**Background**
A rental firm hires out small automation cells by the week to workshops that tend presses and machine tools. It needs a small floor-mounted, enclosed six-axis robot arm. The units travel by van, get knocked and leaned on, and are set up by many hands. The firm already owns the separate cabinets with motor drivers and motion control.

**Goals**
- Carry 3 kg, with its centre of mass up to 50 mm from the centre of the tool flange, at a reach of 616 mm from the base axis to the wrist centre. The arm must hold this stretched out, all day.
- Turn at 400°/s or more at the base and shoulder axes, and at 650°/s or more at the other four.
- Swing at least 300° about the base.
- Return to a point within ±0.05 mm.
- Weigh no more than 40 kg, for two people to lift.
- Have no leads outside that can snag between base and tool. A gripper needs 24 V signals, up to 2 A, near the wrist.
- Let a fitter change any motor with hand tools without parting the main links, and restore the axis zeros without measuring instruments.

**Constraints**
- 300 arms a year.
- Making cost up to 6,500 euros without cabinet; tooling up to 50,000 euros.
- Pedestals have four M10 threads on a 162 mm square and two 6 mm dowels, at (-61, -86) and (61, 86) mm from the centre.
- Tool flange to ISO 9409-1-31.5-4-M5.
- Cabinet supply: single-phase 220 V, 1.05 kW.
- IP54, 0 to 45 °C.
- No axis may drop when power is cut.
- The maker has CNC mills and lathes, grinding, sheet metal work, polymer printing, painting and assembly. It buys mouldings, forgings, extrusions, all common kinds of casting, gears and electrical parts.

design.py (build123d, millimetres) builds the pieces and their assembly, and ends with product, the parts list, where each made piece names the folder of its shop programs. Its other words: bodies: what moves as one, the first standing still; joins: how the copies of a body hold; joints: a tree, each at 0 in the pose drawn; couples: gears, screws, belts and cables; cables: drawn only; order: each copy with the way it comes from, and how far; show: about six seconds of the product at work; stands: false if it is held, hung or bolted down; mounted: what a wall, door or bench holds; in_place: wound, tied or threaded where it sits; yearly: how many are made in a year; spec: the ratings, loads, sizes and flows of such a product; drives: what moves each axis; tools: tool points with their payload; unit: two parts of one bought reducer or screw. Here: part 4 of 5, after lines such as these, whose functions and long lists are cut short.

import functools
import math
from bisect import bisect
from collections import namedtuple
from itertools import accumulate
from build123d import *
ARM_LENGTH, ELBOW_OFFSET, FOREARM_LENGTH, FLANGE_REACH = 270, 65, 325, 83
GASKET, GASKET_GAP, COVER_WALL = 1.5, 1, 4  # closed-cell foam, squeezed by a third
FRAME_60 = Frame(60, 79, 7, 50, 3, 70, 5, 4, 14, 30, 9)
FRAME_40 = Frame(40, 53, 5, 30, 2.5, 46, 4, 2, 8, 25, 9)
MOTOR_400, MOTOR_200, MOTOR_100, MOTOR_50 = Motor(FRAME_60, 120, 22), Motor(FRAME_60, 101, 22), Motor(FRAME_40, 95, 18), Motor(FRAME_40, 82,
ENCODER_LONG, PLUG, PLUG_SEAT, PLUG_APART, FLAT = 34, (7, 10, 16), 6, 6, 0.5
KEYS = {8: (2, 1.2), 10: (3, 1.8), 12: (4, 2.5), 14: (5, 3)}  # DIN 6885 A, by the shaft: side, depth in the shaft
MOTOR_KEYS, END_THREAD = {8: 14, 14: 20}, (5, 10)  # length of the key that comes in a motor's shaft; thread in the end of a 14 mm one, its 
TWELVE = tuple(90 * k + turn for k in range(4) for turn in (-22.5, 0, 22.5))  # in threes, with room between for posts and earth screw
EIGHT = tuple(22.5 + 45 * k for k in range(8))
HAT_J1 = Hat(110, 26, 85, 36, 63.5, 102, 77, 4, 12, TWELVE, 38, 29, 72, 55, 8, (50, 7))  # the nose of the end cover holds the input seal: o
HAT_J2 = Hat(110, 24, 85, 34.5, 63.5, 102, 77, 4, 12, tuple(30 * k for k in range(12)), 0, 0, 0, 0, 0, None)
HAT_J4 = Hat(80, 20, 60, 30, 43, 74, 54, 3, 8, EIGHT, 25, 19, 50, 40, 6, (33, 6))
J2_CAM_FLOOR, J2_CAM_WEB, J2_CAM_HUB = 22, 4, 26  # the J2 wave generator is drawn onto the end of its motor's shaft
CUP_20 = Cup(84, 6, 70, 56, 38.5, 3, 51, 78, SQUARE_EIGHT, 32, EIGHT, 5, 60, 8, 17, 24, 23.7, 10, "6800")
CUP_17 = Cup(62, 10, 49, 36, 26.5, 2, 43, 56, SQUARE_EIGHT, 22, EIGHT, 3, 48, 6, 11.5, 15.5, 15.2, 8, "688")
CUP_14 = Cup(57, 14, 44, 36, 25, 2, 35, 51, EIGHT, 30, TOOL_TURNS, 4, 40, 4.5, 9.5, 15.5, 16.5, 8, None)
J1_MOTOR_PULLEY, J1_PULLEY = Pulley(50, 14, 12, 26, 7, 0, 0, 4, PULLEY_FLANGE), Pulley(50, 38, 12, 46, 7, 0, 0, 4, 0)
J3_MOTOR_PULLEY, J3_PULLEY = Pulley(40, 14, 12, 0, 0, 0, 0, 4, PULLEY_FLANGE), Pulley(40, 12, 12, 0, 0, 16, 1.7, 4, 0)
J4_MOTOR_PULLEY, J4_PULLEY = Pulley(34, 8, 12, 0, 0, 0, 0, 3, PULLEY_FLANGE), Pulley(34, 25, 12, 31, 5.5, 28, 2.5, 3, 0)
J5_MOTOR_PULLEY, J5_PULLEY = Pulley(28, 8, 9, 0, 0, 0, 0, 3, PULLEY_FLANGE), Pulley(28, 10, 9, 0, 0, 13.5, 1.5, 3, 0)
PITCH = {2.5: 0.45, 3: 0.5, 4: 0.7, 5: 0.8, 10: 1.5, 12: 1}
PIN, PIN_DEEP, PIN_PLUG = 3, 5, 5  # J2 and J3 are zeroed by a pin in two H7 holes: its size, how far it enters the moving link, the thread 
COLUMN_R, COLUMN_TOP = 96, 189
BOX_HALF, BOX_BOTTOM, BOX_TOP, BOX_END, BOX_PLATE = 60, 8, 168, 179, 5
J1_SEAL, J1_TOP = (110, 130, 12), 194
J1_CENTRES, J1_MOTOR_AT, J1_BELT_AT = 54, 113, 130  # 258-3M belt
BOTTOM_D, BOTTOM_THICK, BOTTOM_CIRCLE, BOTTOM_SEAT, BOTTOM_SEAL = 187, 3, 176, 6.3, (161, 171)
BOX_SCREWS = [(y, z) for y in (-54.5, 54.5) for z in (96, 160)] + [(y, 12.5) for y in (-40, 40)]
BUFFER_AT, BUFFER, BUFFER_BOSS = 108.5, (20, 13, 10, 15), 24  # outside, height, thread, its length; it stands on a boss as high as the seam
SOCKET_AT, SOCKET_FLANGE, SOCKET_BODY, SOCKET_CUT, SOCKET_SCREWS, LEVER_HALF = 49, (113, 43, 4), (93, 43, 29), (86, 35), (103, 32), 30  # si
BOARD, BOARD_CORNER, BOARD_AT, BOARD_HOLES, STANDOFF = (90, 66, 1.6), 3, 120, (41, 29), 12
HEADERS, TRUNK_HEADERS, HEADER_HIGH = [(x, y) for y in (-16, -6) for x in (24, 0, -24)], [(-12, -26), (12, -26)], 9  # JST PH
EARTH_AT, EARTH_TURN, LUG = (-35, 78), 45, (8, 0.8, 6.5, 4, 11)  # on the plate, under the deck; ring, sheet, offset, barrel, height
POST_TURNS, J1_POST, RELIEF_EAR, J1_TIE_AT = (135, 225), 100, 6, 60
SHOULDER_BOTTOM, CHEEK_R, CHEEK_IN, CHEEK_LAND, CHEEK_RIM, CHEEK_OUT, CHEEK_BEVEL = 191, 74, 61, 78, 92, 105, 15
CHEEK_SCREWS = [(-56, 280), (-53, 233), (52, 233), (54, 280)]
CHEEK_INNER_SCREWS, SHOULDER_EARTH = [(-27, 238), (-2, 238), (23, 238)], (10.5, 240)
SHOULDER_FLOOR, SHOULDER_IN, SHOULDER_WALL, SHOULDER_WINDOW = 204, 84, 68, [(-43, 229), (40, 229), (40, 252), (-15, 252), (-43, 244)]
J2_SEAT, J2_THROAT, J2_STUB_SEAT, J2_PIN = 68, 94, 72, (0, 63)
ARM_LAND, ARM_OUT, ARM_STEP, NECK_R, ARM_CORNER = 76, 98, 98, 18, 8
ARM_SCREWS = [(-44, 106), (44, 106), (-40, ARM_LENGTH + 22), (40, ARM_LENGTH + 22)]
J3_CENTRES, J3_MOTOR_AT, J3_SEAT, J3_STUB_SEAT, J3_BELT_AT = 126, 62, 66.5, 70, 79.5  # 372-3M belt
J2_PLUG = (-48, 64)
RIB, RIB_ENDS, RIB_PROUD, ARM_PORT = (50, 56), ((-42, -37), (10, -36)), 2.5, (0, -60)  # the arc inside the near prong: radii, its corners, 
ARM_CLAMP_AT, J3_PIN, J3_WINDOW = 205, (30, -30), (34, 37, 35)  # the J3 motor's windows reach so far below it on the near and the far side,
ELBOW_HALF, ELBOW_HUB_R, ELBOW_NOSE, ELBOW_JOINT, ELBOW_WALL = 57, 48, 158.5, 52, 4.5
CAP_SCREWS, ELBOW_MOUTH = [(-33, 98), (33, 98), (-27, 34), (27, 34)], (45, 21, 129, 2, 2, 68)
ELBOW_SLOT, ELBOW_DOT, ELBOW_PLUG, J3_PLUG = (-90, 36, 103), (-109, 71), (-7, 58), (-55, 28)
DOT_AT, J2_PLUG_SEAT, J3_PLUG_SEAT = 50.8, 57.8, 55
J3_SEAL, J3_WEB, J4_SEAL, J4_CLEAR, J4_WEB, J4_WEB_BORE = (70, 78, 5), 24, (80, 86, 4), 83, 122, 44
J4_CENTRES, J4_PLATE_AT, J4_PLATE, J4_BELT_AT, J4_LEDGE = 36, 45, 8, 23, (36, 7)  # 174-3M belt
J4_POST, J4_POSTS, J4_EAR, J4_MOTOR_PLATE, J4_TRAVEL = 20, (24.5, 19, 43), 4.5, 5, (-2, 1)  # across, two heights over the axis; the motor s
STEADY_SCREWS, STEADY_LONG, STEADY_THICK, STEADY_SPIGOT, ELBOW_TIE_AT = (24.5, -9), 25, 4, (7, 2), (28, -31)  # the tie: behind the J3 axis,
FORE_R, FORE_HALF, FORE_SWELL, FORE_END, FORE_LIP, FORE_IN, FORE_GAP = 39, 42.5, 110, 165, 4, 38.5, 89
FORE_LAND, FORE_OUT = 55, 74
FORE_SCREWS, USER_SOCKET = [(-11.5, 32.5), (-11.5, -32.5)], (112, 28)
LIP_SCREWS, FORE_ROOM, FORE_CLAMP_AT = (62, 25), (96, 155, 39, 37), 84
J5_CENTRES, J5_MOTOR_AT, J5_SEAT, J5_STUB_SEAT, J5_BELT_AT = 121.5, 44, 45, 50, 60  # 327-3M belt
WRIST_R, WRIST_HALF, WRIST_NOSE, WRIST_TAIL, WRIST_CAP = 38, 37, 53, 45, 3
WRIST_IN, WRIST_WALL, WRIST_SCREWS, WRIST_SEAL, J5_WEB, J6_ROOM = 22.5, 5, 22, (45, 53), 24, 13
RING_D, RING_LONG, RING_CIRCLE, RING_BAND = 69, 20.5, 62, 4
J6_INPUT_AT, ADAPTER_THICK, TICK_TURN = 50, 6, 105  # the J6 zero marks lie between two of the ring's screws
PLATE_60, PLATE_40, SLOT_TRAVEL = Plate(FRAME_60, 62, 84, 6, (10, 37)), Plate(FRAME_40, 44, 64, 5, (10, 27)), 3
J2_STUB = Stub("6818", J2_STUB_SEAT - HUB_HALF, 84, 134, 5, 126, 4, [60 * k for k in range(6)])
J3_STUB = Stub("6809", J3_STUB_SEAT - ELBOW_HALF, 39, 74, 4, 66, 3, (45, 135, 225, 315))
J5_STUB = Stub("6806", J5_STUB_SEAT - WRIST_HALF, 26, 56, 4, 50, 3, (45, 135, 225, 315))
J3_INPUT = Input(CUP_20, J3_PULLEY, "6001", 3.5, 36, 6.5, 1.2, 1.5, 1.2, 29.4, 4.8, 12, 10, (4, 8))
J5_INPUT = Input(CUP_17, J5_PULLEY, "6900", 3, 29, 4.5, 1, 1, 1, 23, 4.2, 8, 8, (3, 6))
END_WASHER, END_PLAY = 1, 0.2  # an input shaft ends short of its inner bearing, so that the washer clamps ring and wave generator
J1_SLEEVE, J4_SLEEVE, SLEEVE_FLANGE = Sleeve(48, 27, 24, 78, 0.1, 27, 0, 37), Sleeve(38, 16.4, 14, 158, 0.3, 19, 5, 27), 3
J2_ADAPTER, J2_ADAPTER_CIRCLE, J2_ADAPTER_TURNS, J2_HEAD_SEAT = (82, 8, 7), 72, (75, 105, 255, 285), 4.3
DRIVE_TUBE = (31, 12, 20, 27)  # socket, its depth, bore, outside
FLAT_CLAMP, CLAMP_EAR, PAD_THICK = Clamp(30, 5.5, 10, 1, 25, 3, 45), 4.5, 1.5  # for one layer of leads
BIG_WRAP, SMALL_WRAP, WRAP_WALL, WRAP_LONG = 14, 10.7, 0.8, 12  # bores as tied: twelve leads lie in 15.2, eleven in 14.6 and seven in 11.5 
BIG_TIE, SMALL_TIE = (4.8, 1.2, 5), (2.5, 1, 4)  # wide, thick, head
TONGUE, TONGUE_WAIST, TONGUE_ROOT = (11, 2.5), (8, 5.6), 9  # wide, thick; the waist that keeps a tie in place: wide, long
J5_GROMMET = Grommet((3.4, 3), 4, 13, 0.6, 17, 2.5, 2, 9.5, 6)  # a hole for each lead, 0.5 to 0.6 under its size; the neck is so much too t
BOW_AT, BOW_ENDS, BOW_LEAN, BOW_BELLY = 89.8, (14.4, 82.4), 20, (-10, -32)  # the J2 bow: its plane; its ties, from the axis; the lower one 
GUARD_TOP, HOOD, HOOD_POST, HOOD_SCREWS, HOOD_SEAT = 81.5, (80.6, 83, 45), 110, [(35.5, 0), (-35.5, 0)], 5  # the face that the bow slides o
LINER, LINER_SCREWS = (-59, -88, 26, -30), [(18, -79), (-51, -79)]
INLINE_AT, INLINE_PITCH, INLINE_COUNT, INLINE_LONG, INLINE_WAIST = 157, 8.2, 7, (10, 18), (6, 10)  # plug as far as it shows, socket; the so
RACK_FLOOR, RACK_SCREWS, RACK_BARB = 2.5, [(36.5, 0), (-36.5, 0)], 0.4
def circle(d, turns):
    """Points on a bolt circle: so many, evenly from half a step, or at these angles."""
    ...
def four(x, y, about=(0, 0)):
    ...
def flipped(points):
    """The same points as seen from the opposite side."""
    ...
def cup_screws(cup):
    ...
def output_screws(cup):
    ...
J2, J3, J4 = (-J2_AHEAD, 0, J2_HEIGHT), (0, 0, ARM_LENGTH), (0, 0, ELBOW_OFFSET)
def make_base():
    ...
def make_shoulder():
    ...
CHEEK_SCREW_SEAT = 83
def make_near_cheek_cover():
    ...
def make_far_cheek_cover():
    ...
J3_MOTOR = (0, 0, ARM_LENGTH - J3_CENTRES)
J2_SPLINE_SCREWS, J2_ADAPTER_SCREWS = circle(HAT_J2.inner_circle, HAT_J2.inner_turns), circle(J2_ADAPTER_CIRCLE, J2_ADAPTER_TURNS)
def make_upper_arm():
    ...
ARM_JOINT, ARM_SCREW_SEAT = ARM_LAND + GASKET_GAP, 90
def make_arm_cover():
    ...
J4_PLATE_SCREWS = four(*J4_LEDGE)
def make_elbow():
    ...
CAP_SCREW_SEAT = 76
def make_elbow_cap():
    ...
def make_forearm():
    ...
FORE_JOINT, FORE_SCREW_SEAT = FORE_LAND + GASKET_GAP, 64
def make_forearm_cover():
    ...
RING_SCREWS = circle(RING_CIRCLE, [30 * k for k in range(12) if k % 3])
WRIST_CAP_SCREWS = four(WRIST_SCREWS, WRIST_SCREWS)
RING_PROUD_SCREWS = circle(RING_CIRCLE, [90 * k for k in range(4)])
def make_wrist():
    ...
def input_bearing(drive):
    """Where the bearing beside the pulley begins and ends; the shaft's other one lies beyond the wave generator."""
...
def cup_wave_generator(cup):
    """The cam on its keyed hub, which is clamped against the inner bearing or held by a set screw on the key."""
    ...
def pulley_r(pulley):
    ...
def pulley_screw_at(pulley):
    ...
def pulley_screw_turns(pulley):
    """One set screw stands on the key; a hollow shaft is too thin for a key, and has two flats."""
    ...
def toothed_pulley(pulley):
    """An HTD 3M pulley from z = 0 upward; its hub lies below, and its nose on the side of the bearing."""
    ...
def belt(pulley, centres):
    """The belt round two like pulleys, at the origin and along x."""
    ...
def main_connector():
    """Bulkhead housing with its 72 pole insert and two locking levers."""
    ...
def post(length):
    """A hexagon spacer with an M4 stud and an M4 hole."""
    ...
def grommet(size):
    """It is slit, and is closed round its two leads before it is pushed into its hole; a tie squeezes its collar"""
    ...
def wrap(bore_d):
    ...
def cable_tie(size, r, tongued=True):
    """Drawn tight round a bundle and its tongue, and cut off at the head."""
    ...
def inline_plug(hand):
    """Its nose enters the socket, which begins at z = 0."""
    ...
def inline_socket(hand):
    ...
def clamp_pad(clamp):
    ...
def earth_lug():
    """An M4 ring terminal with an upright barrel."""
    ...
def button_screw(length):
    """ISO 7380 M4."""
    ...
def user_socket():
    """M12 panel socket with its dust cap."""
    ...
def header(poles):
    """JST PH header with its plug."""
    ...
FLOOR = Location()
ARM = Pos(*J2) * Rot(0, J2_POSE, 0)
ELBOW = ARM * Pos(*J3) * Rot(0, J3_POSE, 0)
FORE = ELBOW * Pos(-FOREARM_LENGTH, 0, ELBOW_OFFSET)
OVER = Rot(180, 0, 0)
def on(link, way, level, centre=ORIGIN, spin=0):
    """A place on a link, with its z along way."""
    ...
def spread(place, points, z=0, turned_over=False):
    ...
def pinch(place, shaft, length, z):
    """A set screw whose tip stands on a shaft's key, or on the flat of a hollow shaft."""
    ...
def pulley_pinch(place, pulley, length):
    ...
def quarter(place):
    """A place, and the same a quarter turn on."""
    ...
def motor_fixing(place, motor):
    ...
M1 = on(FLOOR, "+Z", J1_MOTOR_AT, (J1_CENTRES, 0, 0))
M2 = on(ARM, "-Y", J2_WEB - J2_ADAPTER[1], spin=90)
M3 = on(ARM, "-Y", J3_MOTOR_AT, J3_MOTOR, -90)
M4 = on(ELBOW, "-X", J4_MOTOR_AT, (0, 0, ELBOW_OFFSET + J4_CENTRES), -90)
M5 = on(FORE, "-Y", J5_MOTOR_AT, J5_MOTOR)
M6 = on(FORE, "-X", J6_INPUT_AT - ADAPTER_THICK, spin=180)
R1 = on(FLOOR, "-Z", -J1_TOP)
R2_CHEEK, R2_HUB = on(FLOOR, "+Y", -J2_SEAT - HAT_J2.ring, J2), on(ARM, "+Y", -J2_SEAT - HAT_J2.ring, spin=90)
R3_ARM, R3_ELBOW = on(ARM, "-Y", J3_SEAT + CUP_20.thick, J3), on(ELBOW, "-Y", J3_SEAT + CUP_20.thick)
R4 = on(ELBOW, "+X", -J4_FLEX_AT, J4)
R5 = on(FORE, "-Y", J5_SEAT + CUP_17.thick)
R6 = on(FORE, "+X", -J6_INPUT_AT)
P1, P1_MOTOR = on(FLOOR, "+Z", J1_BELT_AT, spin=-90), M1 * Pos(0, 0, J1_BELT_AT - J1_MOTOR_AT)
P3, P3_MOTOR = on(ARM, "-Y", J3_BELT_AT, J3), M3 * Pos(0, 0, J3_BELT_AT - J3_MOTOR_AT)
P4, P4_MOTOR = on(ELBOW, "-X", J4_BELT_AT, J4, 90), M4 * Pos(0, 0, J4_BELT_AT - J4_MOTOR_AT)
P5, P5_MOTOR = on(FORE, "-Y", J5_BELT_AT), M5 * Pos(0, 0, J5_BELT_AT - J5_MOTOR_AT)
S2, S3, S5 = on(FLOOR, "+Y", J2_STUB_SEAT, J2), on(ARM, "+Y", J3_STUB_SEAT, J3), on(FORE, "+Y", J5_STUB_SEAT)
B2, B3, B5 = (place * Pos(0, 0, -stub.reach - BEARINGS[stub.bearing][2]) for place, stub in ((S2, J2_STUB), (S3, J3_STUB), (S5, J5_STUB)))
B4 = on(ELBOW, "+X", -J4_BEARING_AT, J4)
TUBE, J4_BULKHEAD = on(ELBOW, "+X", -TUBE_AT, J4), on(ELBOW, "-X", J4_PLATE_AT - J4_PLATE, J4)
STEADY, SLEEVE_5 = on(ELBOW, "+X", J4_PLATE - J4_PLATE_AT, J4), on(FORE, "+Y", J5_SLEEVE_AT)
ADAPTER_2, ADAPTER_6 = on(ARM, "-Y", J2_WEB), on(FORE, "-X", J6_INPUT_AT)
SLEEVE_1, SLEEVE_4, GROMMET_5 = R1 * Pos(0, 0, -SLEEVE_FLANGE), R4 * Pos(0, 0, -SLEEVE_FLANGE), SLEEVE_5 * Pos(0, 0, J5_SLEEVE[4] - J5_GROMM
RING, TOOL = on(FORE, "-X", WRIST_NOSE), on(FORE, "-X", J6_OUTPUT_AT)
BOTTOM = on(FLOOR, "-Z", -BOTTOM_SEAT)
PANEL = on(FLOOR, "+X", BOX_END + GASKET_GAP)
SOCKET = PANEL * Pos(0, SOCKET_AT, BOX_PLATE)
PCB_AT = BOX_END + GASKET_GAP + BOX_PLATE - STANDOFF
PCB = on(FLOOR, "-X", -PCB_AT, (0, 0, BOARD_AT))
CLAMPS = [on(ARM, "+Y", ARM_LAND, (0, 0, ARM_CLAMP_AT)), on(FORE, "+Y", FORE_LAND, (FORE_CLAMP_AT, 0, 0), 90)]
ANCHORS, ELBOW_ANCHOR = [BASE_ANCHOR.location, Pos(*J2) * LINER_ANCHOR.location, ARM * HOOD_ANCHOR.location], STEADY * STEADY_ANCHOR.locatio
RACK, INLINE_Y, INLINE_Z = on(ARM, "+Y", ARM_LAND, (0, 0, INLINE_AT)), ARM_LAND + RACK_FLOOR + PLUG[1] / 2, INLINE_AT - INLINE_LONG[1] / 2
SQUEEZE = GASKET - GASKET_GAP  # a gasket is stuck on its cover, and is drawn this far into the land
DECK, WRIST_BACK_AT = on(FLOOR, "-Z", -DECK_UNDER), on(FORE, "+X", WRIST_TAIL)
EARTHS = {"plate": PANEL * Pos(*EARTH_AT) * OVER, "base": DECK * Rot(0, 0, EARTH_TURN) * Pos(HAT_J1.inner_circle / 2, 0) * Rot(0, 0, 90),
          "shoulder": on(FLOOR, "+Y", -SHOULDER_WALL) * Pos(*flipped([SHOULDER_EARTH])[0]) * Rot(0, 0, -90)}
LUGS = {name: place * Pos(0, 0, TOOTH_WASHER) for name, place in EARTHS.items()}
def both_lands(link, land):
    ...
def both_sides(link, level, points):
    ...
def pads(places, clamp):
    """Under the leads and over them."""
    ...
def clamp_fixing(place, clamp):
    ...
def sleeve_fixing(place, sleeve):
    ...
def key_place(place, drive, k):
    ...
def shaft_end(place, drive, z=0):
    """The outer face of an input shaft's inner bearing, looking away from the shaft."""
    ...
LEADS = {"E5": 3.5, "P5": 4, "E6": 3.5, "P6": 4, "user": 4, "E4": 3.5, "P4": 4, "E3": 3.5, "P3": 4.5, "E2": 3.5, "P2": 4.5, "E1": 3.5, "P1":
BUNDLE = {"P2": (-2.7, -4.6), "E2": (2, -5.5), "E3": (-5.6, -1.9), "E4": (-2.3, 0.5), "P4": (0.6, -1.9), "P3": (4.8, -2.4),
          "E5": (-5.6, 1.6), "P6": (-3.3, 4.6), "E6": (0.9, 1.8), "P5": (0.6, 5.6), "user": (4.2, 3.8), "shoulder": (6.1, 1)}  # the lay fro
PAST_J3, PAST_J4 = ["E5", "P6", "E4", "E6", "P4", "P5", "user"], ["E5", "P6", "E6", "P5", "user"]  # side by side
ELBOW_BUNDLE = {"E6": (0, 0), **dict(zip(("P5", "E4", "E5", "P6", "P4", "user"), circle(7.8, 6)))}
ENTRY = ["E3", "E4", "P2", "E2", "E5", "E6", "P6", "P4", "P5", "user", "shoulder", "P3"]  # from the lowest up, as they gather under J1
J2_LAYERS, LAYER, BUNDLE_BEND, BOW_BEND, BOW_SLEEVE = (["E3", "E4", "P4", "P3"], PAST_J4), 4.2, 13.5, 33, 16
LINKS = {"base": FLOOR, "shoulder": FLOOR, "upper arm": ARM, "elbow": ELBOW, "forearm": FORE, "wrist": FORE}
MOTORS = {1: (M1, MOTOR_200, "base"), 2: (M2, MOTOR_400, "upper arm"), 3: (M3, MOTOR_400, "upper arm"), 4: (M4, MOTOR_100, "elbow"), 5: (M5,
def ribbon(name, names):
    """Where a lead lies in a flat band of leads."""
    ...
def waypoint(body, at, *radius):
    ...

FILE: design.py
def beside(middle, offset):
    """The corners of a lead that keeps its place in a bundle; offset is that place on the first stretch of the bundle's middle line."""
    way = [(middle[0][0], middle[0][1] + offset)]
    for (_, a, *_), (body, b, *radius), (_, c, *_) in zip(middle, middle[1:], middle[2:]):
        along = (b - a).normalized()
        mitre = (along + (c - b).normalized()).normalized()
        way.append((body, b + offset - along * (offset.dot(mitre) / along.dot(mitre)), *(radius or [BUNDLE_BEND])))
        offset -= mitre * (2 * offset.dot(mitre))
    return [*way, (middle[-1][0], middle[-1][1] + offset)]


def on_liner(along, across=0):
    """A point measured from the tie on the shoulder."""
    return (ANCHORS[1] * Pos(-across, 0, along)).position


# Between its two ties the J2 bow is 100 long and passes the axis; over the whole range it bends to a radius of 22 at least, and stays over liner and hood.
WINDOW_AT, OVER_MOTOR = 239, FRAME_60.side / 2 + 2
BOW = [waypoint("upper arm", (0, BOW_AT, 2), BOW_BEND), waypoint("shoulder", Vector(J2) + Vector(BOW_BELLY[0], BOW_AT, BOW_BELLY[1]), BOW_BEND), waypoint("shoulder", on_liner(15), BOW_BEND)]
J2_TO_J1 = [waypoint("upper arm", (0, 68, OVER_MOTOR)), waypoint("upper arm", (0, BOW_AT, OVER_MOTOR)), *BOW, waypoint("shoulder", on_liner((WINDOW_AT - on_liner(0).Z) / BOW_WAY.Z) - Vector(0, 1.5, 0)),
            waypoint("shoulder", (0, 0, WINDOW_AT)), waypoint("base", (0, 0, J1_TIE_AT + WRAP_LONG / 2))]
BRAID = [waypoint("shoulder", on_liner(WRAP_LONG / 2)), *BOW[::-1], waypoint("upper arm", (0, BOW_AT, BOW_ENDS[0] - WRAP_LONG / 2))]
ELBOW_RUN = ELBOW_OFFSET + ELBOW_TIE_AT[1]
J3_TO_J4 = [waypoint("upper arm", (0, 84, 246)), waypoint("upper arm", (0, 84, ARM_LENGTH)), waypoint("elbow", (0, 16, 0)), waypoint("elbow", (2, 0, ELBOW_RUN)), waypoint("elbow", (42, 0, ELBOW_RUN)),
            waypoint("elbow", (72, 0, ELBOW_RUN)), waypoint("elbow", (72, 0, ELBOW_OFFSET)), waypoint("forearm", (FORE_ROOM[1] + 5, 0, 0))]


def in_arm(x, y, z):
    """A direction in the upper arm."""
    return (ARM * Pos(x, y, z)).position - ARM.position


def inline(*names):
    """The places of these leads' in-line connectors."""
    return [ARM * Pos(INLINE_PLACES[PAST_J3.index(name)], INLINE_Y, INLINE_Z) for name in names]


def barrel(name):
    """The mouth of an earth lug."""
    return (LUGS[name] * Pos(LUG[2], 0, LUG[4])).position


def plug_point(name, x, y, z):
    """A point measured from the middle of a motor plug's back, in the motor's link."""
    place, motor, body = MOTORS[int(name[1])]
    return (LINKS[body].inverse() * place * socket_at(motor, 1 if name[0] == "P" else -1) * Pos(x, y, z - PLUG[2])).position


def lower_route(name):
    """From the connector or the backup board to the lead's plug or lug; a loop in the box lets the connector plate come off."""
    way, power = [], name[0] != "E"
    go = lambda body, *points: way.extend(waypoint(body, p) for p in points)
    family = [n for n in ("P1", "E1", *ENTRY, "base") if (n[0] != "E") == power]
    k = family.index(name)
    if power:
        y = 6 - 5 * k
        go("base", (PCB_AT, y, SOCKET_AT), (134, y, SOCKET_AT), (134, y, 138), (106, y, 138))
    else:
        row, column = divmod(int(name[1]) - 1, 3)
        (u, v), y, rise, top = HEADERS[3 * row + column], 16 + 10 * column + 5 * row, 144 + 5 * row, 147 + 5 * row
        go("base", (PCB_AT - BOARD[2] - HEADER_HIGH, -u, BOARD_AT + v), (rise, -u, BOARD_AT + v), (rise, -u, top), (100, y, top))
    x = way[-1][1].X
    if name[1] == "1":
        end = plug_point(name, PLUG[0] / 2, 0, 5)
        go("base", (x, end.Y, end.Z), end)
        return way
    lane, z = (-1 if power else 1) * 40, 16 + 4.8 * k  # the leads pass the J1 motor one above the other
    go("base", (x, y, z), (84, lane, z), (26, lane, z))
    if name == "base":
        end = barrel(name)
        go("base", (2, end.Y, z), (2, end.Y, end.Z - 11), end - Vector(0, 0, 11), end)
        return way
    a, b = BUNDLE[name]
    run = beside(J2_TO_J1, in_arm(a, 0, b))[::-1]  # from the tie in the base to the one on the shoulder, 285 mm take the twist of J1
    go("base", (run[0][1].X, run[0][1].Y, 10 + 2.8 * ENTRY.index(name)))
    if name == "shoulder":  # it passes both ties with the others, and turns back to its lug
        end, x = barrel(name), SHOULDER_WINDOW[1][0] - 5
        way += run[:3]
        go("shoulder", on_liner(15, a + 1), on_liner(15, a + 21), (x, BOW_AT, WINDOW_AT), (x, 40, WINDOW_AT), end + Vector(0, 24, 0), end)
        return way
    if name[1] == "2":
        end = plug_point(name, 0, 0, 0)
        way += [*run[:-2], (*run[-2][:2], 3 * LEADS[name]), run[-1]]
        go("upper arm", end + Vector(0, 3, 0), end)
        return way
    way += run
    layer = int(name in J2_LAYERS[1])
    u, y, v = ribbon(name, J2_LAYERS[layer]), 29 + layer * LAYER, OVER_MOTOR + 0.5 + layer * LAYER
    go("upper arm", (u, 50, v), (u, y, v), (u, y, 60))
    if name[1] == "3":
        go("upper arm", plug_point(name, 22, 0, 5), plug_point(name, PLUG[0] / 2, 0, 5))
        return way
    u, v = INLINE_PLACES[PAST_J3.index(name)], J3_MOTOR[2] - J3_WINDOW[1] + 8
    go("upper arm", (u, 42, 94), (u, 42, v), (u, INLINE_Y, v), (u, INLINE_Y, INLINE_Z - INLINE_LONG[0]))
    return way


def upper_route(name):
    """From the in-line socket in the upper arm to the lead's plug."""
    way = []
    go = lambda body, *points: way.extend(waypoint(body, p) for p in points)
    x, z, u, y = INLINE_PLACES[PAST_J3.index(name)], INLINE_Z + INLINE_LONG[1], ribbon(name, PAST_J3), ARM_LAND + FLAT_CLAMP.high / 2
    go("upper arm", (x, INLINE_Y, z), (x, INLINE_Y, z + 5), (u, y, ARM_CLAMP_AT - 9), (u, y, ARM_CLAMP_AT + 12))
    run = beside(J3_TO_J4, in_arm(*ELBOW_BUNDLE[name], 0))
    if name[1] == "4":
        end = plug_point(name, 0, 0, 0)
        way += run[:5]
        go("elbow", (64, end.Y, ELBOW_RUN), (90, end.Y, 54), (90, end.Y, end.Z), end)
        return way
    way += run
    x, y, z, past = FORE_ROOM[1] - 10, FORE_LAND + FLAT_CLAMP.high / 2, ribbon(name, PAST_J4), FORE_CLAMP_AT - 18
    go("forearm", (x, run[-1][1].Y, 0.8 * z), (x, 30, z), (x, y, z))  # all five pass the clamp, which takes the twist of J4
    if name == "user":
        over = FRAME_40.side / 2 + 2.3
        go("forearm", (past, y, z), (past, 63, 35), (USER_SOCKET[0], 63, over), (*USER_SOCKET, over), (*USER_SOCKET, FORE_HALF - 9))
    elif name[1] == "5":
        hand, turn, level = (1, past - 5, 67) if name == "P5" else (-1, past, 63)
        end = plug_point(name, 0, hand * PLUG[1] / 2, 5)
        go("forearm", (turn, y, z), (turn, level, hand * 30), (end.X, level, hand * 26), (end.X, end.Y, hand * 26), end)
    else:
        end = plug_point(name, PLUG[0] / 2, 0, 7.5)
        side_by_side = math.copysign(J5_GROMMET.apart / 2, end.Z)
        # The grommet on the J5 axis holds the leads to the wrist; a bow in the cover takes the twist.
        go("forearm", (past - 10, y, z), (32, 65, 28 + 1.4 * side_by_side))
        go("wrist", (0, 66, side_by_side), (0, 35, side_by_side), (end.X, end.Y + 4.5, end.Z), end)
    return way


def lead(way, d, finish):
    """A cable through its corners, each rounded by an arc."""
    entry = lambda body, point, heading: [body, [round(v, 2) for v in point], [round(v, 4) for v in heading.normalized()]]
    radii, way = [stop[2] if len(stop) > 2 else 3.2 * d for stop in way[1:]], [stop[:2] for stop in way]
    legs = [b - a for (_, a), (_, b) in zip(way, way[1:])]
    wanted = [0, *(r * math.tan(math.radians(a.get_angle(b)) / 2) for r, a, b in zip(radii, legs, legs[1:])), 0]
    room = [leg.length / max(a + b, 0.1) for leg, a, b in zip(legs, wanted, wanted[1:])]
    points = [entry(*way[0], legs[0])]
    for k, (body, at) in enumerate(way[1:-1]):
        a, b, tangent = legs[k].normalized(), legs[k + 1].normalized(), wanted[k + 1] * min(1, *room[k:k + 2])
        points += [entry(body, at, a + b)] if tangent < 0.6 else [entry(body, at - a * tangent, a), entry(body, at + b * tangent, b)][room[k] < 1.05:]
    return {"d": d, "finish": finish, "through": points + [entry(*way[-1], legs[-1])] * (room[-1] > 1)}


def base_lead(*points):
    return [("base", Vector(p)) for p in points]


def colour(name):
    return {"P": "orange rubber", "E": "green rubber", "u": "grey rubber"}.get(name[0], "yellow rubber")


ENCODER_TRUNKS = [base_lead((PCB_AT - BOARD[2] - HEADER_HIGH, -u, BOARD_AT + v), (142, -u, BOARD_AT + v), (142, 24 - u / 2, SOCKET_AT), (PCB_AT, 24 - u / 2, SOCKET_AT)) for u, v in TRUNK_HEADERS]
EARTH_LEAD = base_lead((PCB_AT, -35, SOCKET_AT + 8), (154, -35, SOCKET_AT + 8), (154, *tuple(barrel("plate"))[1:]), barrel("plate"))


def point(place):
    return [round(v, 3) for v in place.position]


def heading(link, *way):
    return [round(v, 6) for v in (link * Pos(*way)).position - link.position]


def each(name, count):
    return [f"{name}-{k + 1}" for k in range(count)]


def thread(m, at, a, b, male=False):
    return {"male": male, "d": m, "pitch": PITCH[m], "from": [*at, a], "to": [*at, b]}


def radial_thread(m, inside, outside, z, turn=0):
    return {"male": False, "d": m, "pitch": PITCH[m], "from": [*circle(outside, [turn])[0], z], "to": [*circle(inside, [turn])[0], z]}


def hat_threads(hat):
    return [thread(hat.screw, at, hat.length, hat.length - 10) for at in circle(hat.inner_circle, hat.inner_turns)]


def cup_threads(cup):
    return [thread(cup.screw, at, -cup.length, cup_thread(cup) - cup.length) for at in output_screws(cup)]


def pulley_threads(pulley):
    inside = 2 * key_top(pulley.bore) + 0.4 if pulley.bore in KEYS else pulley.bore
    return [radial_thread(pulley.screw, inside, pulley.hub or 2 * pulley_r(pulley) - 2.4, pulley_screw_at(pulley), turn) for turn in pulley_screw_turns(pulley)]


def post_threads(length):
    return [thread(4, (0, 0), 0, -8, True), thread(4, (0, 0), length, length - 10)]


def made(folder, material, finish):
    return {"folder": folder, "material": material, "finish": finish}


def bought(name, material, finish, grams, **more):
    return {"bought": name, "material": material, "finish": finish, "grams": grams, **more}


def put(copies, way=None, travel=60):
    return {"put": [copies] if isinstance(copies, str) else copies, **({"from": way, "travel": travel} if way else {})}


def group(name, *steps):
    return {"group": name, "steps": list(steps)}


def servo(watts, k):
    return [f"Motor {watts} W {part}-{k}" for part in ("stator", "brake", "encoder", "rotor")]


def plugs(k):
    return [f"Power plug-{k}", f"Encoder plug-{k}"]


def rings(name, k=1):
    return [f"{name} inner ring-{k}", f"{name} outer ring-{k}"]


def input_shaft(j):
    return [f"J{j} {part}-1" for part in ("wave generator", "input shaft", "input bearing inner ring", "inner bearing inner ring", "end washer", "end screw", "cam key", "pulley key")]


def input_group(j, set_screw_copy, radial):
    """Flange, shaft, wave generator, both bearings and pulley are put together on the bench."""
    one = lambda part: f"J{j} {part}-1"
    return group(f"J{j} input", put(one("input flange")), put(rings(f"J{j} input bearing"), FAR), put(one("circlip"), FAR), put(one("input shaft"), FAR), put(one("O-ring"), FAR),
                 put([one("cam key"), one("pulley key")], radial, 15), put(one("wave generator"), FAR), put(rings(f"J{j} inner bearing"), FAR), put(one("end washer"), FAR), put(one("end screw"), FAR),
                 put(one("pulley"), NEAR), put(set_screw_copy, radial, 25))


def stub_steps(j, screws):
    return [group(f"J{j} stub", put(f"J{j} stub-1"), put(f"J{j} wave washer-1", NEAR)), put(f"@J{j} stub", FAR), put(each(f"J{j} stub screw", screws), FAR)]


def clamp_steps(clamp, under, over, screws):
    return [put(under, FAR), group(clamp, put(clamp), put(over, NEAR)), put("@" + clamp, FAR), put(screws, FAR)]


def tie_steps(wrap_copy, tie):
    return [{"put": [wrap_copy], "in_place": "wound"}, {"put": [tie], "in_place": "tied"}]


def cover_steps(cover, screws, way, travel=60):
    """A cover comes with its gasket stuck on."""
    return [group(cover, put(cover), put(GASKETS[cover], [-v for v in way])), put("@" + cover, way, travel), put(screws, way, travel)]


def hinge(name, fixed, moving, place, axis, swing=None):
    return {"name": name, "type": "hinge", "on": fixed, "moves": moving, "at": point(place), "axis": axis, **({"range": swing} if swing else {})}


CAST, ALUMINIUM, SHAFT, SHEET, STAINLESS = "aluminium A356", "aluminium 6061-T6", "steel C45", "mild steel S235", "stainless steel 303"
ACETAL, FOAM, WHITE = "acetal (POM)", "foam", "white paint"  # the foam is closed-cell chloroprene
SERVO_400, SERVO_200, SERVO_100, SERVO_50 = (f"AC servo motor 220 V {watts} W, {torque} N m, 6000 rpm, with keyed shaft, oil seal, 24 V brake and absolute encoder" for watts, torque in ((400, 1.27), (200, 0.64), (100, 0.32), (50, 0.16)))
REDUCER_1 = "strain wave reducer size 25, 80:1, hat unit with crossed roller bearing and hollow shaft on sealed bearings, end cover bored for a lip seal, starting torque 0.1 N m"
REDUCER_2 = "strain wave reducer size 25, 80:1, high-torque hat unit with crossed roller bearing, 82 N m rated, 178 peak"
REDUCER_3 = "strain wave reducer size 20, 50:1, high-torque cup unit with crossed roller bearing, 33 N m rated, 73 peak"
REDUCER_4 = "strain wave reducer size 17, 50:1, hat unit with crossed roller bearing and hollow shaft on sealed bearings, end cover bored for a lip seal, starting torque 0.06 N m"
REDUCER_5 = "strain wave reducer size 17, 50:1, flat cup unit with crossed roller bearing, 62 x 26.5, 11 N m rated, 23 peak"
REDUCER_6 = "strain wave reducer size 14, 50:1, flat cup unit with crossed roller bearing, 57 x 25, 3.7 N m rated, 12 peak, output drilled to order"
POWER_LINES, SIGNAL_LINES = [name for name in PAST_J3 if name[0] == "P"], [name for name in PAST_J3 if name[0] != "P"]
INLINE_PLUGS, INLINE_SOCKETS = ([*each(f"In-line power {half}", len(POWER_LINES)), *each(f"In-line signal {half}", len(SIGNAL_LINES))] for half in ("plug", "socket"))
TIES = {"Harness tie-1": ("Harness wrap-1", "Relief plate-1"), "Harness tie-2": ("Harness wrap-2", "J2 liner-1"), "Harness tie-3": ("Harness wrap-3", "J2 hood-1"),
        "Elbow tie-1": ("Elbow wrap-1", "J4 steady-1"), "Wrist tie-1": ("Wrist grommet-1",)}
GASKETS = {"Bottom plate-1": "Bottom gasket-1", "Connector plate-1": "Box gasket-1", "Far cheek cover-1": "Cheek gasket-1", "Elbow cap-1": "Cap gasket-1", "Wrist cap-1": "Wrist gasket-1",
           **{f"{link} cover-{k}": f"{link} gasket-{k}" for link in ("Arm", "Forearm") for k in (1, 2)}}
UP, DOWN, NEAR, FAR, REAR, FRONT = [0, 0, 1], [0, 0, -1], [0, -1, 0], [0, 1, 0], [1, 0, 0], [-1, 0, 0]
ARM_UP, ARM_DOWN, ARM_REAR = heading(ARM, 0, 0, 1), heading(ARM, 0, 0, -1), heading(ARM, 1, 0, 0)
TIP, TAIL, TOP, BELLY = heading(ELBOW, -1, 0, 0), heading(ELBOW, 1, 0, 0), heading(ELBOW, 0, 0, 1), heading(ELBOW, 0, 0, -1)

if __name__ == "__main__":
    assembly = Compound(children=[
        # base
        FLOOR * make_base(),  # Base-1
        BOTTOM * make_bottom_plate(),  # Bottom plate-1
        BOTTOM * Pos(0, 0, -GASKET) * make_bottom_gasket(),  # Bottom gasket-1
        *[place * sunk_screw(10) for place in spread(BOTTOM, BOTTOM_SCREWS, BOTTOM_THICK - 0.09)],  # Bottom screw
        PANEL * make_connector_plate(),  # Connector plate-1
        PANEL * Pos(0, 0, -GASKET) * make_box_gasket(),  # Box gasket-1
        *[place * screw(4, 12) for place in spread(PANEL, BOX_SCREWS, BOX_PLATE)],  # Connector plate screw
        SOCKET * main_connector(),  # Main connector-1
        *[place * screw(4, 8) for place in spread(PANEL, SOCKET_HOLES, BOX_PLATE + SOCKET_FLANGE[2])],  # Connector screw
        *[place * tooth_washer() for place in EARTHS.values()],  # Earth washer
        *[place * earth_lug() for place in LUGS.values()],  # Earth lug
        LUGS["plate"] * Pos(0, 0, LUG[1]) * screw(4, 6),  # Plate earth screw-1
        LUGS["base"] * Pos(0, 0, LUG[1]) * screw(4, 8),  # Earth screw-1
        *[place * sleeve(3, 4.2, STANDOFF, 0.01) for place in spread(PANEL, BOARD_POSTS, BOX_PLATE, True)],  # Standoff
        PCB * make_backup_board(),  # Backup board-1
        *[place * screw(3, 6) for place in spread(PCB, four(*BOARD_HOLES), BOARD[2])],  # Board screw
        *[place * header(7) for place in spread(PCB, HEADERS, BOARD[2])],  # Encoder header
        *[place * header(9) for place in spread(PCB, TRUNK_HEADERS, BOARD[2])],  # Trunk header
        Pos(BUFFER_AT, 0, COLUMN_TOP) * buffer(),  # J1 buffer-1
        # J1
        Pos(0, 0, COLUMN_TOP - J1_SEAL[2]) * shaft_seal(*J1_SEAL),  # J1 seal-1
        R1 * hat_flexspline(HAT_J1),  # J1 flexspline-1
        R1 * hat_circular_spline(HAT_J1),  # J1 circular spline-1
        R1 * hat_wave_generator(HAT_J1),  # J1 wave generator-1
        R1 * seal_at(HAT_J1) * shaft_seal(HAT_J1.shaft, *HAT_J1.seal),  # J1 input seal-1
        *[place * screw(4, 35) for place in spread(R1, circle(HAT_J1.outer_circle, HAT_J1.outer_count), HAT_J1.ring)],  # J1 ring screw
        *[place * screw(4, 16) for place in spread(DECK, circle(HAT_J1.inner_circle, TWELVE))],  # J1 spline screw
        SLEEVE_1 * make_j1_sleeve(),  # J1 sleeve-1
        *[place * sunk_screw(8) for place in sleeve_fixing(SLEEVE_1, J1_SLEEVE)],  # J1 sleeve screw
        M1 * motor_stator(MOTOR_200),  # Motor 200 W stator-1
        M1 * motor_brake(MOTOR_200),  # Motor 200 W brake-1
        M1 * motor_encoder(MOTOR_200),  # Motor 200 W encoder-1
        M1 * motor_rotor(MOTOR_200),  # Motor 200 W rotor-1
        M1 * socket_at(MOTOR_200, 1) * plug(1),  # Power plug-1
        M1 * socket_at(MOTOR_200, -1) * plug(-1),  # Encoder plug-1
        M1 * make_motor_plate_60(),  # Motor plate 60-1
        *[place * screw(5, 12) for place in motor_fixing(M1, MOTOR_200)],  # J1 motor screw
        *[place * screw(4, 12) for place in spread(M1, four(*PLATE_60.slots), 0, True)],  # J1 plate screw
        P1 * toothed_pulley(J1_PULLEY),  # J1 pulley-1
        *[pulley_pinch(place, J1_PULLEY, 4) * set_screw(4, 4) for place in quarter(P1)],  # J1 pulley screw
        P1_MOTOR * toothed_pulley(J1_MOTOR_PULLEY),  # J1 motor pulley-1
        pulley_pinch(P1_MOTOR, J1_MOTOR_PULLEY, 4) * set_screw(4, 4),  # Set screw M4x4-1
        P1 * Rot(0, 0, 90) * belt(J1_PULLEY, J1_CENTRES),  # J1 belt-1
        *[place * post(J1_POST) for place in spread(DECK, POSTS)],  # Relief post
        Pos(0, 0, RELIEF_AT) * make_relief_plate(),  # Relief plate-1
        *[place * screw(4, 8) for place in spread(DECK, POSTS, J1_POST + TONGUE[1])],  # Relief screw
        *[place * wrap(BIG_WRAP) for place in ANCHORS],  # Harness wrap
        *[place * cable_tie(BIG_TIE, wrap_r(BIG_WRAP)) for place in ANCHORS],  # Harness tie
        # shoulder and J2
        FLOOR * make_shoulder(),  # Shoulder-1
        FLOOR * make_near_cheek_cover(),  # Near cheek cover-1
        FLOOR * make_far_cheek_cover(),  # Far cheek cover-1

        both_lands(FLOOR, CHEEK_LAND)[1] * make_cheek_gasket(),  # Cheek gasket-1
        LUGS["shoulder"] * Pos(0, 0, LUG[1]) * screw(4, 8),  # Earth screw-2
        *[place * screw(5, 20) for place in spread(on(FLOOR, "+Y", -SHOULDER_WALL), flipped(CHEEK_INNER_SCREWS))],  # Near cheek cover screw
        *[place * screw(4, 12) for place in spread(on(FLOOR, "+Y", CHEEK_SCREW_SEAT), flipped(CHEEK_SCREWS))],  # Far cheek cover screw
        R2_CHEEK * hat_flexspline(HAT_J2),  # J2 flexspline-1
        R2_HUB * hat_circular_spline(HAT_J2),  # J2 circular spline-1
        R2_HUB * hat_wave_generator(HAT_J2),  # J2 wave generator-1
        R2_HUB * Pos(0, 0, J2_CAM_FLOOR - J2_CAM_WEB) * OVER * screw(END_THREAD[0], 12),  # J2 cam screw-1
        *[place * screw(4, 30) for place in spread(R2_CHEEK, circle(HAT_J2.outer_circle, HAT_J2.outer_count), 0, True)],  # J2 ring screw
        S2 * make_j2_stub(),  # J2 stub-1
        S2 * Pos(0, 0, -J2_STUB.reach) * wave_washer(J2_STUB),  # J2 wave washer-1
        B2 * thin_inner_ring(J2_STUB.bearing),  # J2 support bearing inner ring-1
        B2 * thin_outer_ring(J2_STUB.bearing),  # J2 support bearing outer ring-1
        *[place * button_screw(12) for place in spread(S2, circle(J2_STUB.circle, J2_STUB.turns), J2_STUB.thick)],  # J2 stub screw
        S2 * Pos(*J2_PIN, J2_STUB.thick + 0.6) * set_screw(PIN_PLUG, 5),  # Mastering plug-1
        ADAPTER_2 * make_j2_adapter(),  # J2 adapter-1
        ADAPTER_2 * Pos(0, 0, sum(J2_ADAPTER_GROOVE[1:]) / 2) * o_ring(J2_ADAPTER_GROOVE[0], 1.5),  # J2 O-ring-1
        *[place * screw(4, 14) for place in spread(ADAPTER_2, J2_SPLINE_SCREWS, J2_HEAD_SEAT, True)],  # J2 spline screw
        *[place * screw(4, 16) for place in spread(ADAPTER_2, J2_ADAPTER_SCREWS, -J2_ADAPTER[1], True)],  # J2 adapter screw
        M2 * motor_stator(MOTOR_400),  # Motor 400 W stator-1
        M2 * motor_brake(MOTOR_400),  # Motor 400 W brake-1
        M2 * motor_encoder(MOTOR_400),  # Motor 400 W encoder-1
        M2 * motor_rotor(MOTOR_400),  # Motor 400 W rotor-1
        M2 * socket_at(MOTOR_400, 1) * plug(1),  # Power plug-2
        M2 * socket_at(MOTOR_400, -1) * plug(-1),  # Encoder plug-2
        *[place * screw(5, 14) for place in motor_fixing(M2, MOTOR_400)],  # J2 motor screw
        *[place * post(HOOD_POST) for place in spread(on(ARM, "+Y", HOOD_FOOT - HOOD_POST), HOOD_SCREWS)],  # J2 post
        ARM * make_j2_hood(),  # J2 hood-1
        *[place * button_screw(12) for place in spread(on(ARM, "+Y", HOOD_FOOT + HOOD_SEAT), HOOD_SCREWS)],  # Hood screw
        Pos(*J2) * make_j2_liner(),  # J2 liner-1
        *[place * button_screw(10) for place in spread(on(FLOOR, "+Y", GUARD_TOP, J2), LINER_SCREWS)],  # Liner screw
        # upper arm and J3
        ARM * make_upper_arm(),  # Upper arm-1
        *[place * make_arm_cover() for place in [ARM, ARM * Rot(0, 0, 180)]],  # Arm cover
        *[place * make_arm_gasket() for place in both_lands(ARM, ARM_LAND)],  # Arm gasket
        *[place * screw(3, 20) for place in both_sides(ARM, ARM_SCREW_SEAT, ARM_SCREWS)],  # Arm cover screw
        on(ARM, "-Y", J2_PLUG_SEAT) * Pos(*J2_PLUG) * button_screw(6),  # Blanking screw-1
        on(ARM, "-Y", ARM_LAND - 2, J3) * Pos(*ARM_PORT) * set_screw(4, 4),  # Test plug-1
        on(ARM, "+Y", ARM_LAND, J3) * Pos(*J3_PIN) * set_screw(PIN_PLUG, 5),  # Mastering plug-2
        R3_ARM * cup_circular_spline(CUP_20),  # J3 circular spline-1
        R3_ELBOW * cup_flexspline(CUP_20),  # J3 flexspline-1
        R3_ARM * cup_wave_generator(CUP_20),  # J3 wave generator-1
        R3_ARM * make_j3_input_flange(),  # J3 input flange-1
        R3_ARM * make_j3_input_shaft(),  # J3 input shaft-1
        R3_ARM * Pos(0, 0, input_bearing(J3_INPUT)[0]) * inner_ring(J3_INPUT.bearing),  # J3 input bearing inner ring-1
        R3_ARM * Pos(0, 0, input_bearing(J3_INPUT)[0]) * outer_ring(J3_INPUT.bearing),  # J3 input bearing outer ring-1
        R3_ARM * Pos(0, 0, inner_bearing_at(CUP_20)) * inner_ring(CUP_20.bearing),  # J3 inner bearing inner ring-1
        R3_ARM * Pos(0, 0, inner_bearing_at(CUP_20)) * outer_ring(CUP_20.bearing),  # J3 inner bearing outer ring-1
        shaft_end(R3_ARM, J3_INPUT) * end_washer(J3_INPUT),  # J3 end washer-1
        shaft_end(R3_ARM, J3_INPUT, END_WASHER) * screw(*J3_INPUT.end_screw),  # J3 end screw-1
        key_place(R3_ARM, J3_INPUT, 0) * key(*input_keys(J3_INPUT)[0][:2]),  # J3 cam key-1
        key_place(R3_ARM, J3_INPUT, 1) * key(*input_keys(J3_INPUT)[1][:2]),  # J3 pulley key-1
        R3_ARM * Pos(0, 0, input_bearing(J3_INPUT)[0] - J3_INPUT.clip) * circlip(J3_INPUT),  # J3 circlip-1
        R3_ARM * Pos(0, 0, sum(input_groove(J3_INPUT)[1:]) / 2) * o_ring(input_groove(J3_INPUT)[0], 1.5),  # J3 O-ring-1
        *[place * screw(3, 16) for place in spread(R3_ARM, cup_screws(CUP_20), J3_INPUT.plate)],  # J3 reducer screw
        *[place * screw(5, 16) for place in spread(on(ELBOW, "+Y", -J3_WEB), output_screws(CUP_20))],  # J3 output screw
        on(ELBOW, "-Y", ELBOW_HALF - J3_SEAL[2]) * shaft_seal(*J3_SEAL),  # J3 seal-1
        S3 * make_j3_stub(),  # J3 stub-1
        S3 * Pos(0, 0, -J3_STUB.reach) * wave_washer(J3_STUB),  # J3 wave washer-1
        B3 * thin_inner_ring(J3_STUB.bearing),  # J3 support bearing inner ring-1
        B3 * thin_outer_ring(J3_STUB.bearing),  # J3 support bearing outer ring-1
        *[place * screw(3, 10) for place in spread(S3, circle(J3_STUB.circle, J3_STUB.turns), J3_STUB.thick)],  # J3 stub screw
        M3 * motor_stator(MOTOR_400),  # Motor 400 W stator-2
        M3 * motor_brake(MOTOR_400),  # Motor 400 W brake-2
        M3 * motor_encoder(MOTOR_400),  # Motor 400 W encoder-2
        M3 * motor_rotor(MOTOR_400),  # Motor 400 W rotor-2
        M3 * socket_at(MOTOR_400, 1) * plug(1),  # Power plug-3
        M3 * socket_at(MOTOR_400, -1) * plug(-1),  # Encoder plug-3
        M3 * make_motor_plate_60(),  # Motor plate 60-2
        *[place * screw(5, 12) for place in motor_fixing(M3, MOTOR_400)],  # J3 motor screw
        *[place * screw(4, 12) for place in spread(M3, four(*PLATE_60.slots), PLATE_60.thick)],  # J3 plate screw
        P3 * toothed_pulley(J3_PULLEY),  # J3 pulley-1
        pulley_pinch(P3, J3_PULLEY, 8) * set_screw(4, 8),  # Set screw M4x8-1
        P3_MOTOR * toothed_pulley(J3_MOTOR_PULLEY),  # J3 motor pulley-1
        pulley_pinch(P3_MOTOR, J3_MOTOR_PULLEY, 8) * set_screw(4, 8),  # Set screw M4x8-2
        P3 * Rot(0, 0, -90) * belt(J3_PULLEY, J3_CENTRES),  # J3 belt-1
        *[place * make_cable_clamp() for place in CLAMPS],  # Cable clamp
        *[place * clamp_pad(FLAT_CLAMP) for place in pads(CLAMPS, FLAT_CLAMP)],  # Clamp pad
        *[place * screw(3, 6) for clamp in CLAMPS for place in clamp_fixing(clamp, FLAT_CLAMP)],  # Clamp screw
        RACK * make_plug_rack(),  # Plug rack-1
        *[place * screw(3, 8) for place in spread(RACK, RACK_SCREWS, RACK_FLOOR)],  # Rack screw
        *[place * inline_socket(1) for place in inline(*POWER_LINES)],  # In-line power socket
        *[place * inline_plug(1) for place in inline(*POWER_LINES)],  # In-line power plug
        *[place * inline_socket(-1) for place in inline(*SIGNAL_LINES)],  # In-line signal socket
        *[place * inline_plug(-1) for place in inline(*SIGNAL_LINES)],  # In-line signal plug
        # elbow and J4
        ELBOW * make_elbow(),  # Elbow-1
        ELBOW * make_elbow_cap(),  # Elbow cap-1
        on(ELBOW, "+X", ELBOW_JOINT - SQUEEZE) * make_cap_gasket(),  # Cap gasket-1
        *[place * screw(4, 30) for place in spread(on(ELBOW, "+X", CAP_SCREW_SEAT), CAP_SCREWS)],  # Cap screw
        on(ELBOW, "-Y", J3_PLUG_SEAT) * Pos(*J3_PLUG) * button_screw(6),  # Blanking screw-2
        on(ELBOW, "-Y", ELBOW_HALF - 1.5) * Pos(*ELBOW_PLUG) * set_screw(4, 4),  # Test plug-2
        on(ELBOW, "-X", ELBOW_NOSE - J4_SEAL[2], J4) * shaft_seal(*J4_SEAL),  # J4 seal-1
        R4 * hat_flexspline(HAT_J4),  # J4 flexspline-1
        R4 * hat_circular_spline(HAT_J4),  # J4 circular spline-1
        R4 * hat_wave_generator(HAT_J4),  # J4 wave generator-1
        R4 * seal_at(HAT_J4) * shaft_seal(HAT_J4.shaft, *HAT_J4.seal),  # J4 input seal-1
        *[place * screw(3, 25) for place in spread(R4, circle(HAT_J4.outer_circle, HAT_J4.outer_count), HAT_J4.ring)],  # J4 ring screw
        *[place * screw(3, 16) for place in spread(on(ELBOW, "+X", -J4_WEB, J4), circle(HAT_J4.inner_circle, EIGHT))],  # J4 spline screw
        SLEEVE_4 * make_j4_sleeve(),  # J4 sleeve-1
        *[place * sunk_screw(8) for place in sleeve_fixing(SLEEVE_4, J4_SLEEVE)],  # J4 sleeve screw
        TUBE * make_drive_tube(),  # Drive tube-1
        *[pinch(place, HAT_J4.shaft, 3, DRIVE_TUBE[1] / 2) * set_screw(3, 3) for place in quarter(TUBE)],  # Set screw M3x3
        J4_BULKHEAD * make_j4_plate(),  # J4 plate-1
        B4 * inner_ring("6805"),  # J4 tube bearing inner ring-1
        B4 * outer_ring("6805"),  # J4 tube bearing outer ring-1
        *[place * screw(4, 16) for place in spread(J4_BULKHEAD, J4_PLATE_SCREWS, 0, True)],  # J4 plate screw
        *[place * post(J4_POST) for place in spread(J4_BULKHEAD, J4_POST_PLACES, 0, True)],  # J4 post
        M4 * make_j4_motor_plate(),  # J4 motor plate-1
        *[place * screw(4, 12) for place in spread(J4_BULKHEAD, J4_POST_PLACES, -J4_POST - J4_MOTOR_PLATE, True)],  # J4 tension screw
        STEADY * make_j4_steady(),  # J4 steady-1
        *[place * screw(4, 35) for place in spread(STEADY, STEADY_PLACES, STEADY_LONG)],  # Steady screw
        ELBOW_ANCHOR * wrap(SMALL_WRAP),  # Elbow wrap-1
        ELBOW_ANCHOR * cable_tie(BIG_TIE, wrap_r(SMALL_WRAP)),  # Elbow tie-1
        M4 * motor_stator(MOTOR_100),  # Motor 100 W stator-1
        M4 * motor_brake(MOTOR_100),  # Motor 100 W brake-1
        M4 * motor_encoder(MOTOR_100),  # Motor 100 W encoder-1
        M4 * motor_rotor(MOTOR_100),  # Motor 100 W rotor-1
        M4 * socket_at(MOTOR_100, 1) * plug(1),  # Power plug-4
        M4 * socket_at(MOTOR_100, -1) * plug(-1),  # Encoder plug-4
        *[place * screw(4, 10) for place in motor_fixing(M4, MOTOR_100)],  # J4 motor screw
        P4 * toothed_pulley(J4_PULLEY),  # J4 pulley-1
        *[pulley_pinch(place, J4_PULLEY, 3) * set_screw(3, 3) for place in quarter(P4)],  # J4 pulley screw
        P4_MOTOR * toothed_pulley(J4_MOTOR_PULLEY),  # J4 motor pulley-1
        pulley_pinch(P4_MOTOR, J4_MOTOR_PULLEY, 8) * set_screw(3, 8),  # Set screw M3x8-1
        P4 * belt(J4_PULLEY, J4_CENTRES),  # J4 belt-1
        # forearm and J5
        FORE * make_forearm(),  # Forearm-1
        *[place * make_forearm_cover() for place in [FORE, FORE * OVER]],  # Forearm cover
        *[place * make_forearm_gasket() for place in both_lands(FORE, FORE_LAND)],  # Forearm gasket
        *[place * screw(3, 16) for place in both_sides(FORE, FORE_SCREW_SEAT, FORE_SCREWS)],  # Forearm cover screw
        *[place * sunk_screw(10) for place in spread(on(FORE, "+X", FORE_END - 0.09), four(*LIP_SCREWS))],  # Forearm lip screw
        FORE * Pos(*USER_SOCKET, FORE_HALF) * user_socket(),  # User socket-1
        R5 * cup_circular_spline(CUP_17),  # J5 circular spline-1
        R5 * cup_flexspline(CUP_17),  # J5 flexspline-1
        R5 * cup_wave_generator(CUP_17),  # J5 wave generator-1
        R5 * make_j5_input_flange(),  # J5 input flange-1
        R5 * make_j5_input_shaft(),  # J5 input shaft-1
        R5 * Pos(0, 0, input_bearing(J5_INPUT)[0]) * inner_ring(J5_INPUT.bearing),  # J5 input bearing inner ring-1
        R5 * Pos(0, 0, input_bearing(J5_INPUT)[0]) * outer_ring(J5_INPUT.bearing),  # J5 input bearing outer ring-1
        R5 * Pos(0, 0, inner_bearing_at(CUP_17)) * inner_ring(CUP_17.bearing),  # J5 inner bearing inner ring-1
        R5 * Pos(0, 0, inner_bearing_at(CUP_17)) * outer_ring(CUP_17.bearing),  # J5 inner bearing outer ring-1
        shaft_end(R5, J5_INPUT) * end_washer(J5_INPUT),  # J5 end washer-1
        shaft_end(R5, J5_INPUT, END_WASHER) * screw(*J5_INPUT.end_screw),  # J5 end screw-1
        key_place(R5, J5_INPUT, 0) * key(*input_keys(J5_INPUT)[0][:2]),  # J5 cam key-1
        key_place(R5, J5_INPUT, 1) * key(*input_keys(J5_INPUT)[1][:2]),  # J5 pulley key-1
        R5 * Pos(0, 0, input_bearing(J5_INPUT)[0] - J5_INPUT.clip) * circlip(J5_INPUT),  # J5 circlip-1
        R5 * Pos(0, 0, sum(input_groove(J5_INPUT)[1:]) / 2) * o_ring(input_groove(J5_INPUT)[0], 1),  # J5 O-ring-1
        *[place * screw(3, 20) for place in spread(R5, cup_screws(CUP_17), J5_INPUT.plate)],  # J5 reducer screw
        *[place * screw(3, 10) for place in spread(on(FORE, "+Y", -J5_WEB), output_screws(CUP_17))],  # J5 output screw
        SLEEVE_5 * make_j5_sleeve(),  # J5 sleeve-1
        GROMMET_5 * grommet(J5_GROMMET),  # Wrist grommet-1
        GROMMET_5 * Pos(0, 0, J5_GROMMET.wall + J5_GROMMET.high + J5_GROMMET.collar_long / 2) * cable_tie(SMALL_TIE, J5_GROMMET.collar / 2, False),  # Wrist tie-1
        S5 * make_j5_stub(),  # J5 stub-1
        S5 * Pos(0, 0, -J5_STUB.reach) * wave_washer(J5_STUB),  # J5 wave washer-1
        B5 * thin_inner_ring(J5_STUB.bearing),  # J5 support bearing inner ring-1
        B5 * thin_outer_ring(J5_STUB.bearing),  # J5 support bearing outer ring-1
        *[place * screw(3, 10) for place in spread(S5, circle(J5_STUB.circle, J5_STUB.turns), J5_STUB.thick)],  # J5 stub screw
        M5 * motor_stator(MOTOR_100),  # Motor 100 W stator-2
        M5 * motor_brake(MOTOR_100),  # Motor 100 W brake-2
        M5 * motor_encoder(MOTOR_100),  # Motor 100 W encoder-2
        M5 * motor_rotor(MOTOR_100),  # Motor 100 W rotor-2
        M5 * socket_at(MOTOR_100, 1) * plug(1),  # Power plug-5
        M5 * socket_at(MOTOR_100, -1) * plug(-1),  # Encoder plug-5
        M5 * make_motor_plate_40(),  # Motor plate 40-1
        *[place * screw(4, 10) for place in motor_fixing(M5, MOTOR_100)],  # J5 motor screw
        *[place * screw(4, 12) for place in spread(M5, four(*PLATE_40.slots), PLATE_40.thick)],  # J5 plate screw
        P5 * toothed_pulley(J5_PULLEY),  # J5 pulley-1
        pulley_pinch(P5, J5_PULLEY, 4) * set_screw(3, 4),  # Set screw M3x4-1
        P5_MOTOR * toothed_pulley(J5_MOTOR_PULLEY),  # J5 motor pulley-1
        pulley_pinch(P5_MOTOR, J5_MOTOR_PULLEY, 6) * set_screw(3, 6),  # Set screw M3x6-1
        P5 * belt(J5_PULLEY, J5_CENTRES),  # J5 belt-1
        # wrist and J6
        FORE * make_wrist(),  # Wrist-1
        WRIST_BACK_AT * make_wrist_cap(),  # Wrist cap-1
        WRIST_BACK_AT * Pos(0, 0, -GASKET) * make_wrist_gasket(),  # Wrist gasket-1
        *[place * screw(2.5, 8) for place in spread(WRIST_BACK_AT, WRIST_CAP_SCREWS, WRIST_CAP)],  # Wrist cap screw
        M6 * motor_stator(MOTOR_50),  # Motor 50 W stator-1
        M6 * motor_brake(MOTOR_50),  # Motor 50 W brake-1
        M6 * motor_encoder(MOTOR_50),  # Motor 50 W encoder-1
        M6 * motor_rotor(MOTOR_50),  # Motor 50 W rotor-1
        M6 * socket_at(MOTOR_50, 1) * plug(1),  # Power plug-6
        M6 * socket_at(MOTOR_50, -1) * plug(-1),  # Encoder plug-6
        *[place * screw(4, 10) for place in motor_fixing(M6, MOTOR_50)],  # J6 motor screw
        ADAPTER_6 * make_j6_adapter(),  # J6 adapter-1
        ADAPTER_6 * Pos(0, 0, sum(J6_ADAPTER_GROOVE[1:]) / 2) * o_ring(J6_ADAPTER_GROOVE[0], 1),  # Wrist O-ring-1
        R6 * cup_circular_spline(CUP_14),  # Wrist reducer circular spline-1
        R6 * cup_flexspline(CUP_14),  # Wrist reducer flexspline-1
        R6 * cup_wave_generator(CUP_14),  # Wrist reducer wave generator-1
        pinch(R6, CUP_14.shaft, 4, cup_set_screw_at(CUP_14)) * set_screw(3, 4),  # Set screw M3x4-2
        *[place * screw(3, 25) for place in spread(R6, cup_screws(CUP_14), ADAPTER_THICK)],  # J6 reducer screw
        RING * make_flange_ring(),  # Flange ring-1
        *[place * screw(2.5, 25) for place in spread(RING, RING_SCREWS, RING_SCREW_SEAT)],  # Ring screw
        *[place * screw(2.5, 25) for place in spread(RING, RING_PROUD_SCREWS, RING_LONG)],  # Ring proud screw
        TOOL * make_tool_flange(),  # Tool flange-1
        *[place * screw(4, 10) for place in spread(TOOL, TOOL_SCREWS, TOOL_SCREW_SEAT)],  # Tool flange screw
        TOOL * Pos(*TOOL_DOWEL[0], -4) * dowel(4, 8),  # Tool flange dowel-1
    ])

product = {
    "name": "Six-axis industrial robot arm, 3 kg, 616 mm",
    "yearly": 300,
    "pieces": {
        "Base": made("base", CAST, WHITE),
        "Bottom plate": made("bottom_plate", SHEET, "zinc steel"),
        "Bottom gasket": made("bottom_gasket", FOAM, "light grey rubber"),
        "Bottom screw": {"bought": "ISO10642 M3x10"},
        "Connector plate": made("connector_plate", SHEET, WHITE),
        "Box gasket": made("box_gasket", FOAM, "light grey rubber"),
        "Connector plate screw": {"bought": "ISO4762 M4x12"},
        "Main connector": bought("heavy duty connector, size 16B bulkhead housing with gasket, 72 poles + PE, 250 V 10 A", "aluminium A380", "black paint", 260),
        "Connector screw": {"bought": "ISO4762 M4x8"},
        "Earth lug": bought("crimp ring terminal M4, angled, 1.5 mm2", "copper", "zinc steel", 1),
        "Earth washer": bought("serrated lock washer DIN 6798 A 4.3", "spring steel", "zinc steel", 0.15),
        "Plate earth screw": {"bought": "ISO4762 M4x6"},
        "Earth screw": {"bought": "ISO4762 M4x8"},
        "Standoff": {"bought": "STANDOFF M3x12"},
        "Backup board": made("backup_board", "FR4", "green plastic"),
        "Board screw": {"bought": "ISO4762 M3x6"},
        "Encoder header": bought("JST PH header, 7 poles, with plug", "PA6 V0", "white plastic", 1),
        "Trunk header": bought("JST PH header, 9 poles, with plug", "PA6 V0", "white plastic", 1.2),
        "J1 buffer": bought("stopper bolt M10 x 15, class 12.9, head 20 x 13 cased in urethane", "alloy steel 42CrMo4", "light grey plastic", 23, threads=[thread(BUFFER[2], (0, 0), 0, -BUFFER[3], True)]),
        "J1 seal": bought("rotary shaft seal 110 x 130 x 12, NBR", "rubber NBR", "black rubber", 53.0),
        "J1 flexspline": bought(REDUCER_1, "alloy steel 42CrMo4", "steel", 950),
        "J1 circular spline": bought(REDUCER_1, "ductile iron", "steel", 745, threads=hat_threads(HAT_J1)),
        "J1 wave generator": bought(REDUCER_1, "bearing steel 100Cr6", "steel", 420),
        "J1 input seal": bought("rotary shaft seal 38 x 50 x 7, FKM, for 12 m/s", "rubber FKM", "black rubber", 9),
        "J1 ring screw": {"bought": "ISO4762 M4x35"},
        "J1 spline screw": {"bought": "ISO4762 M4x16"},
        "J1 sleeve": made("j1_sleeve", ACETAL, "white plastic"),
        "J1 sleeve screw": {"bought": "ISO10642 M3x8"},
        "Motor 200 W stator": bought(SERVO_200, "steel", "black paint", 560),
        "Motor 200 W brake": bought(SERVO_200, "steel", "black paint", 300),
        "Motor 200 W encoder": bought(SERVO_200, "PBT-GF30", "black plastic", 90),
        "Motor 200 W rotor": bought(SERVO_200, "steel", "steel", 220),
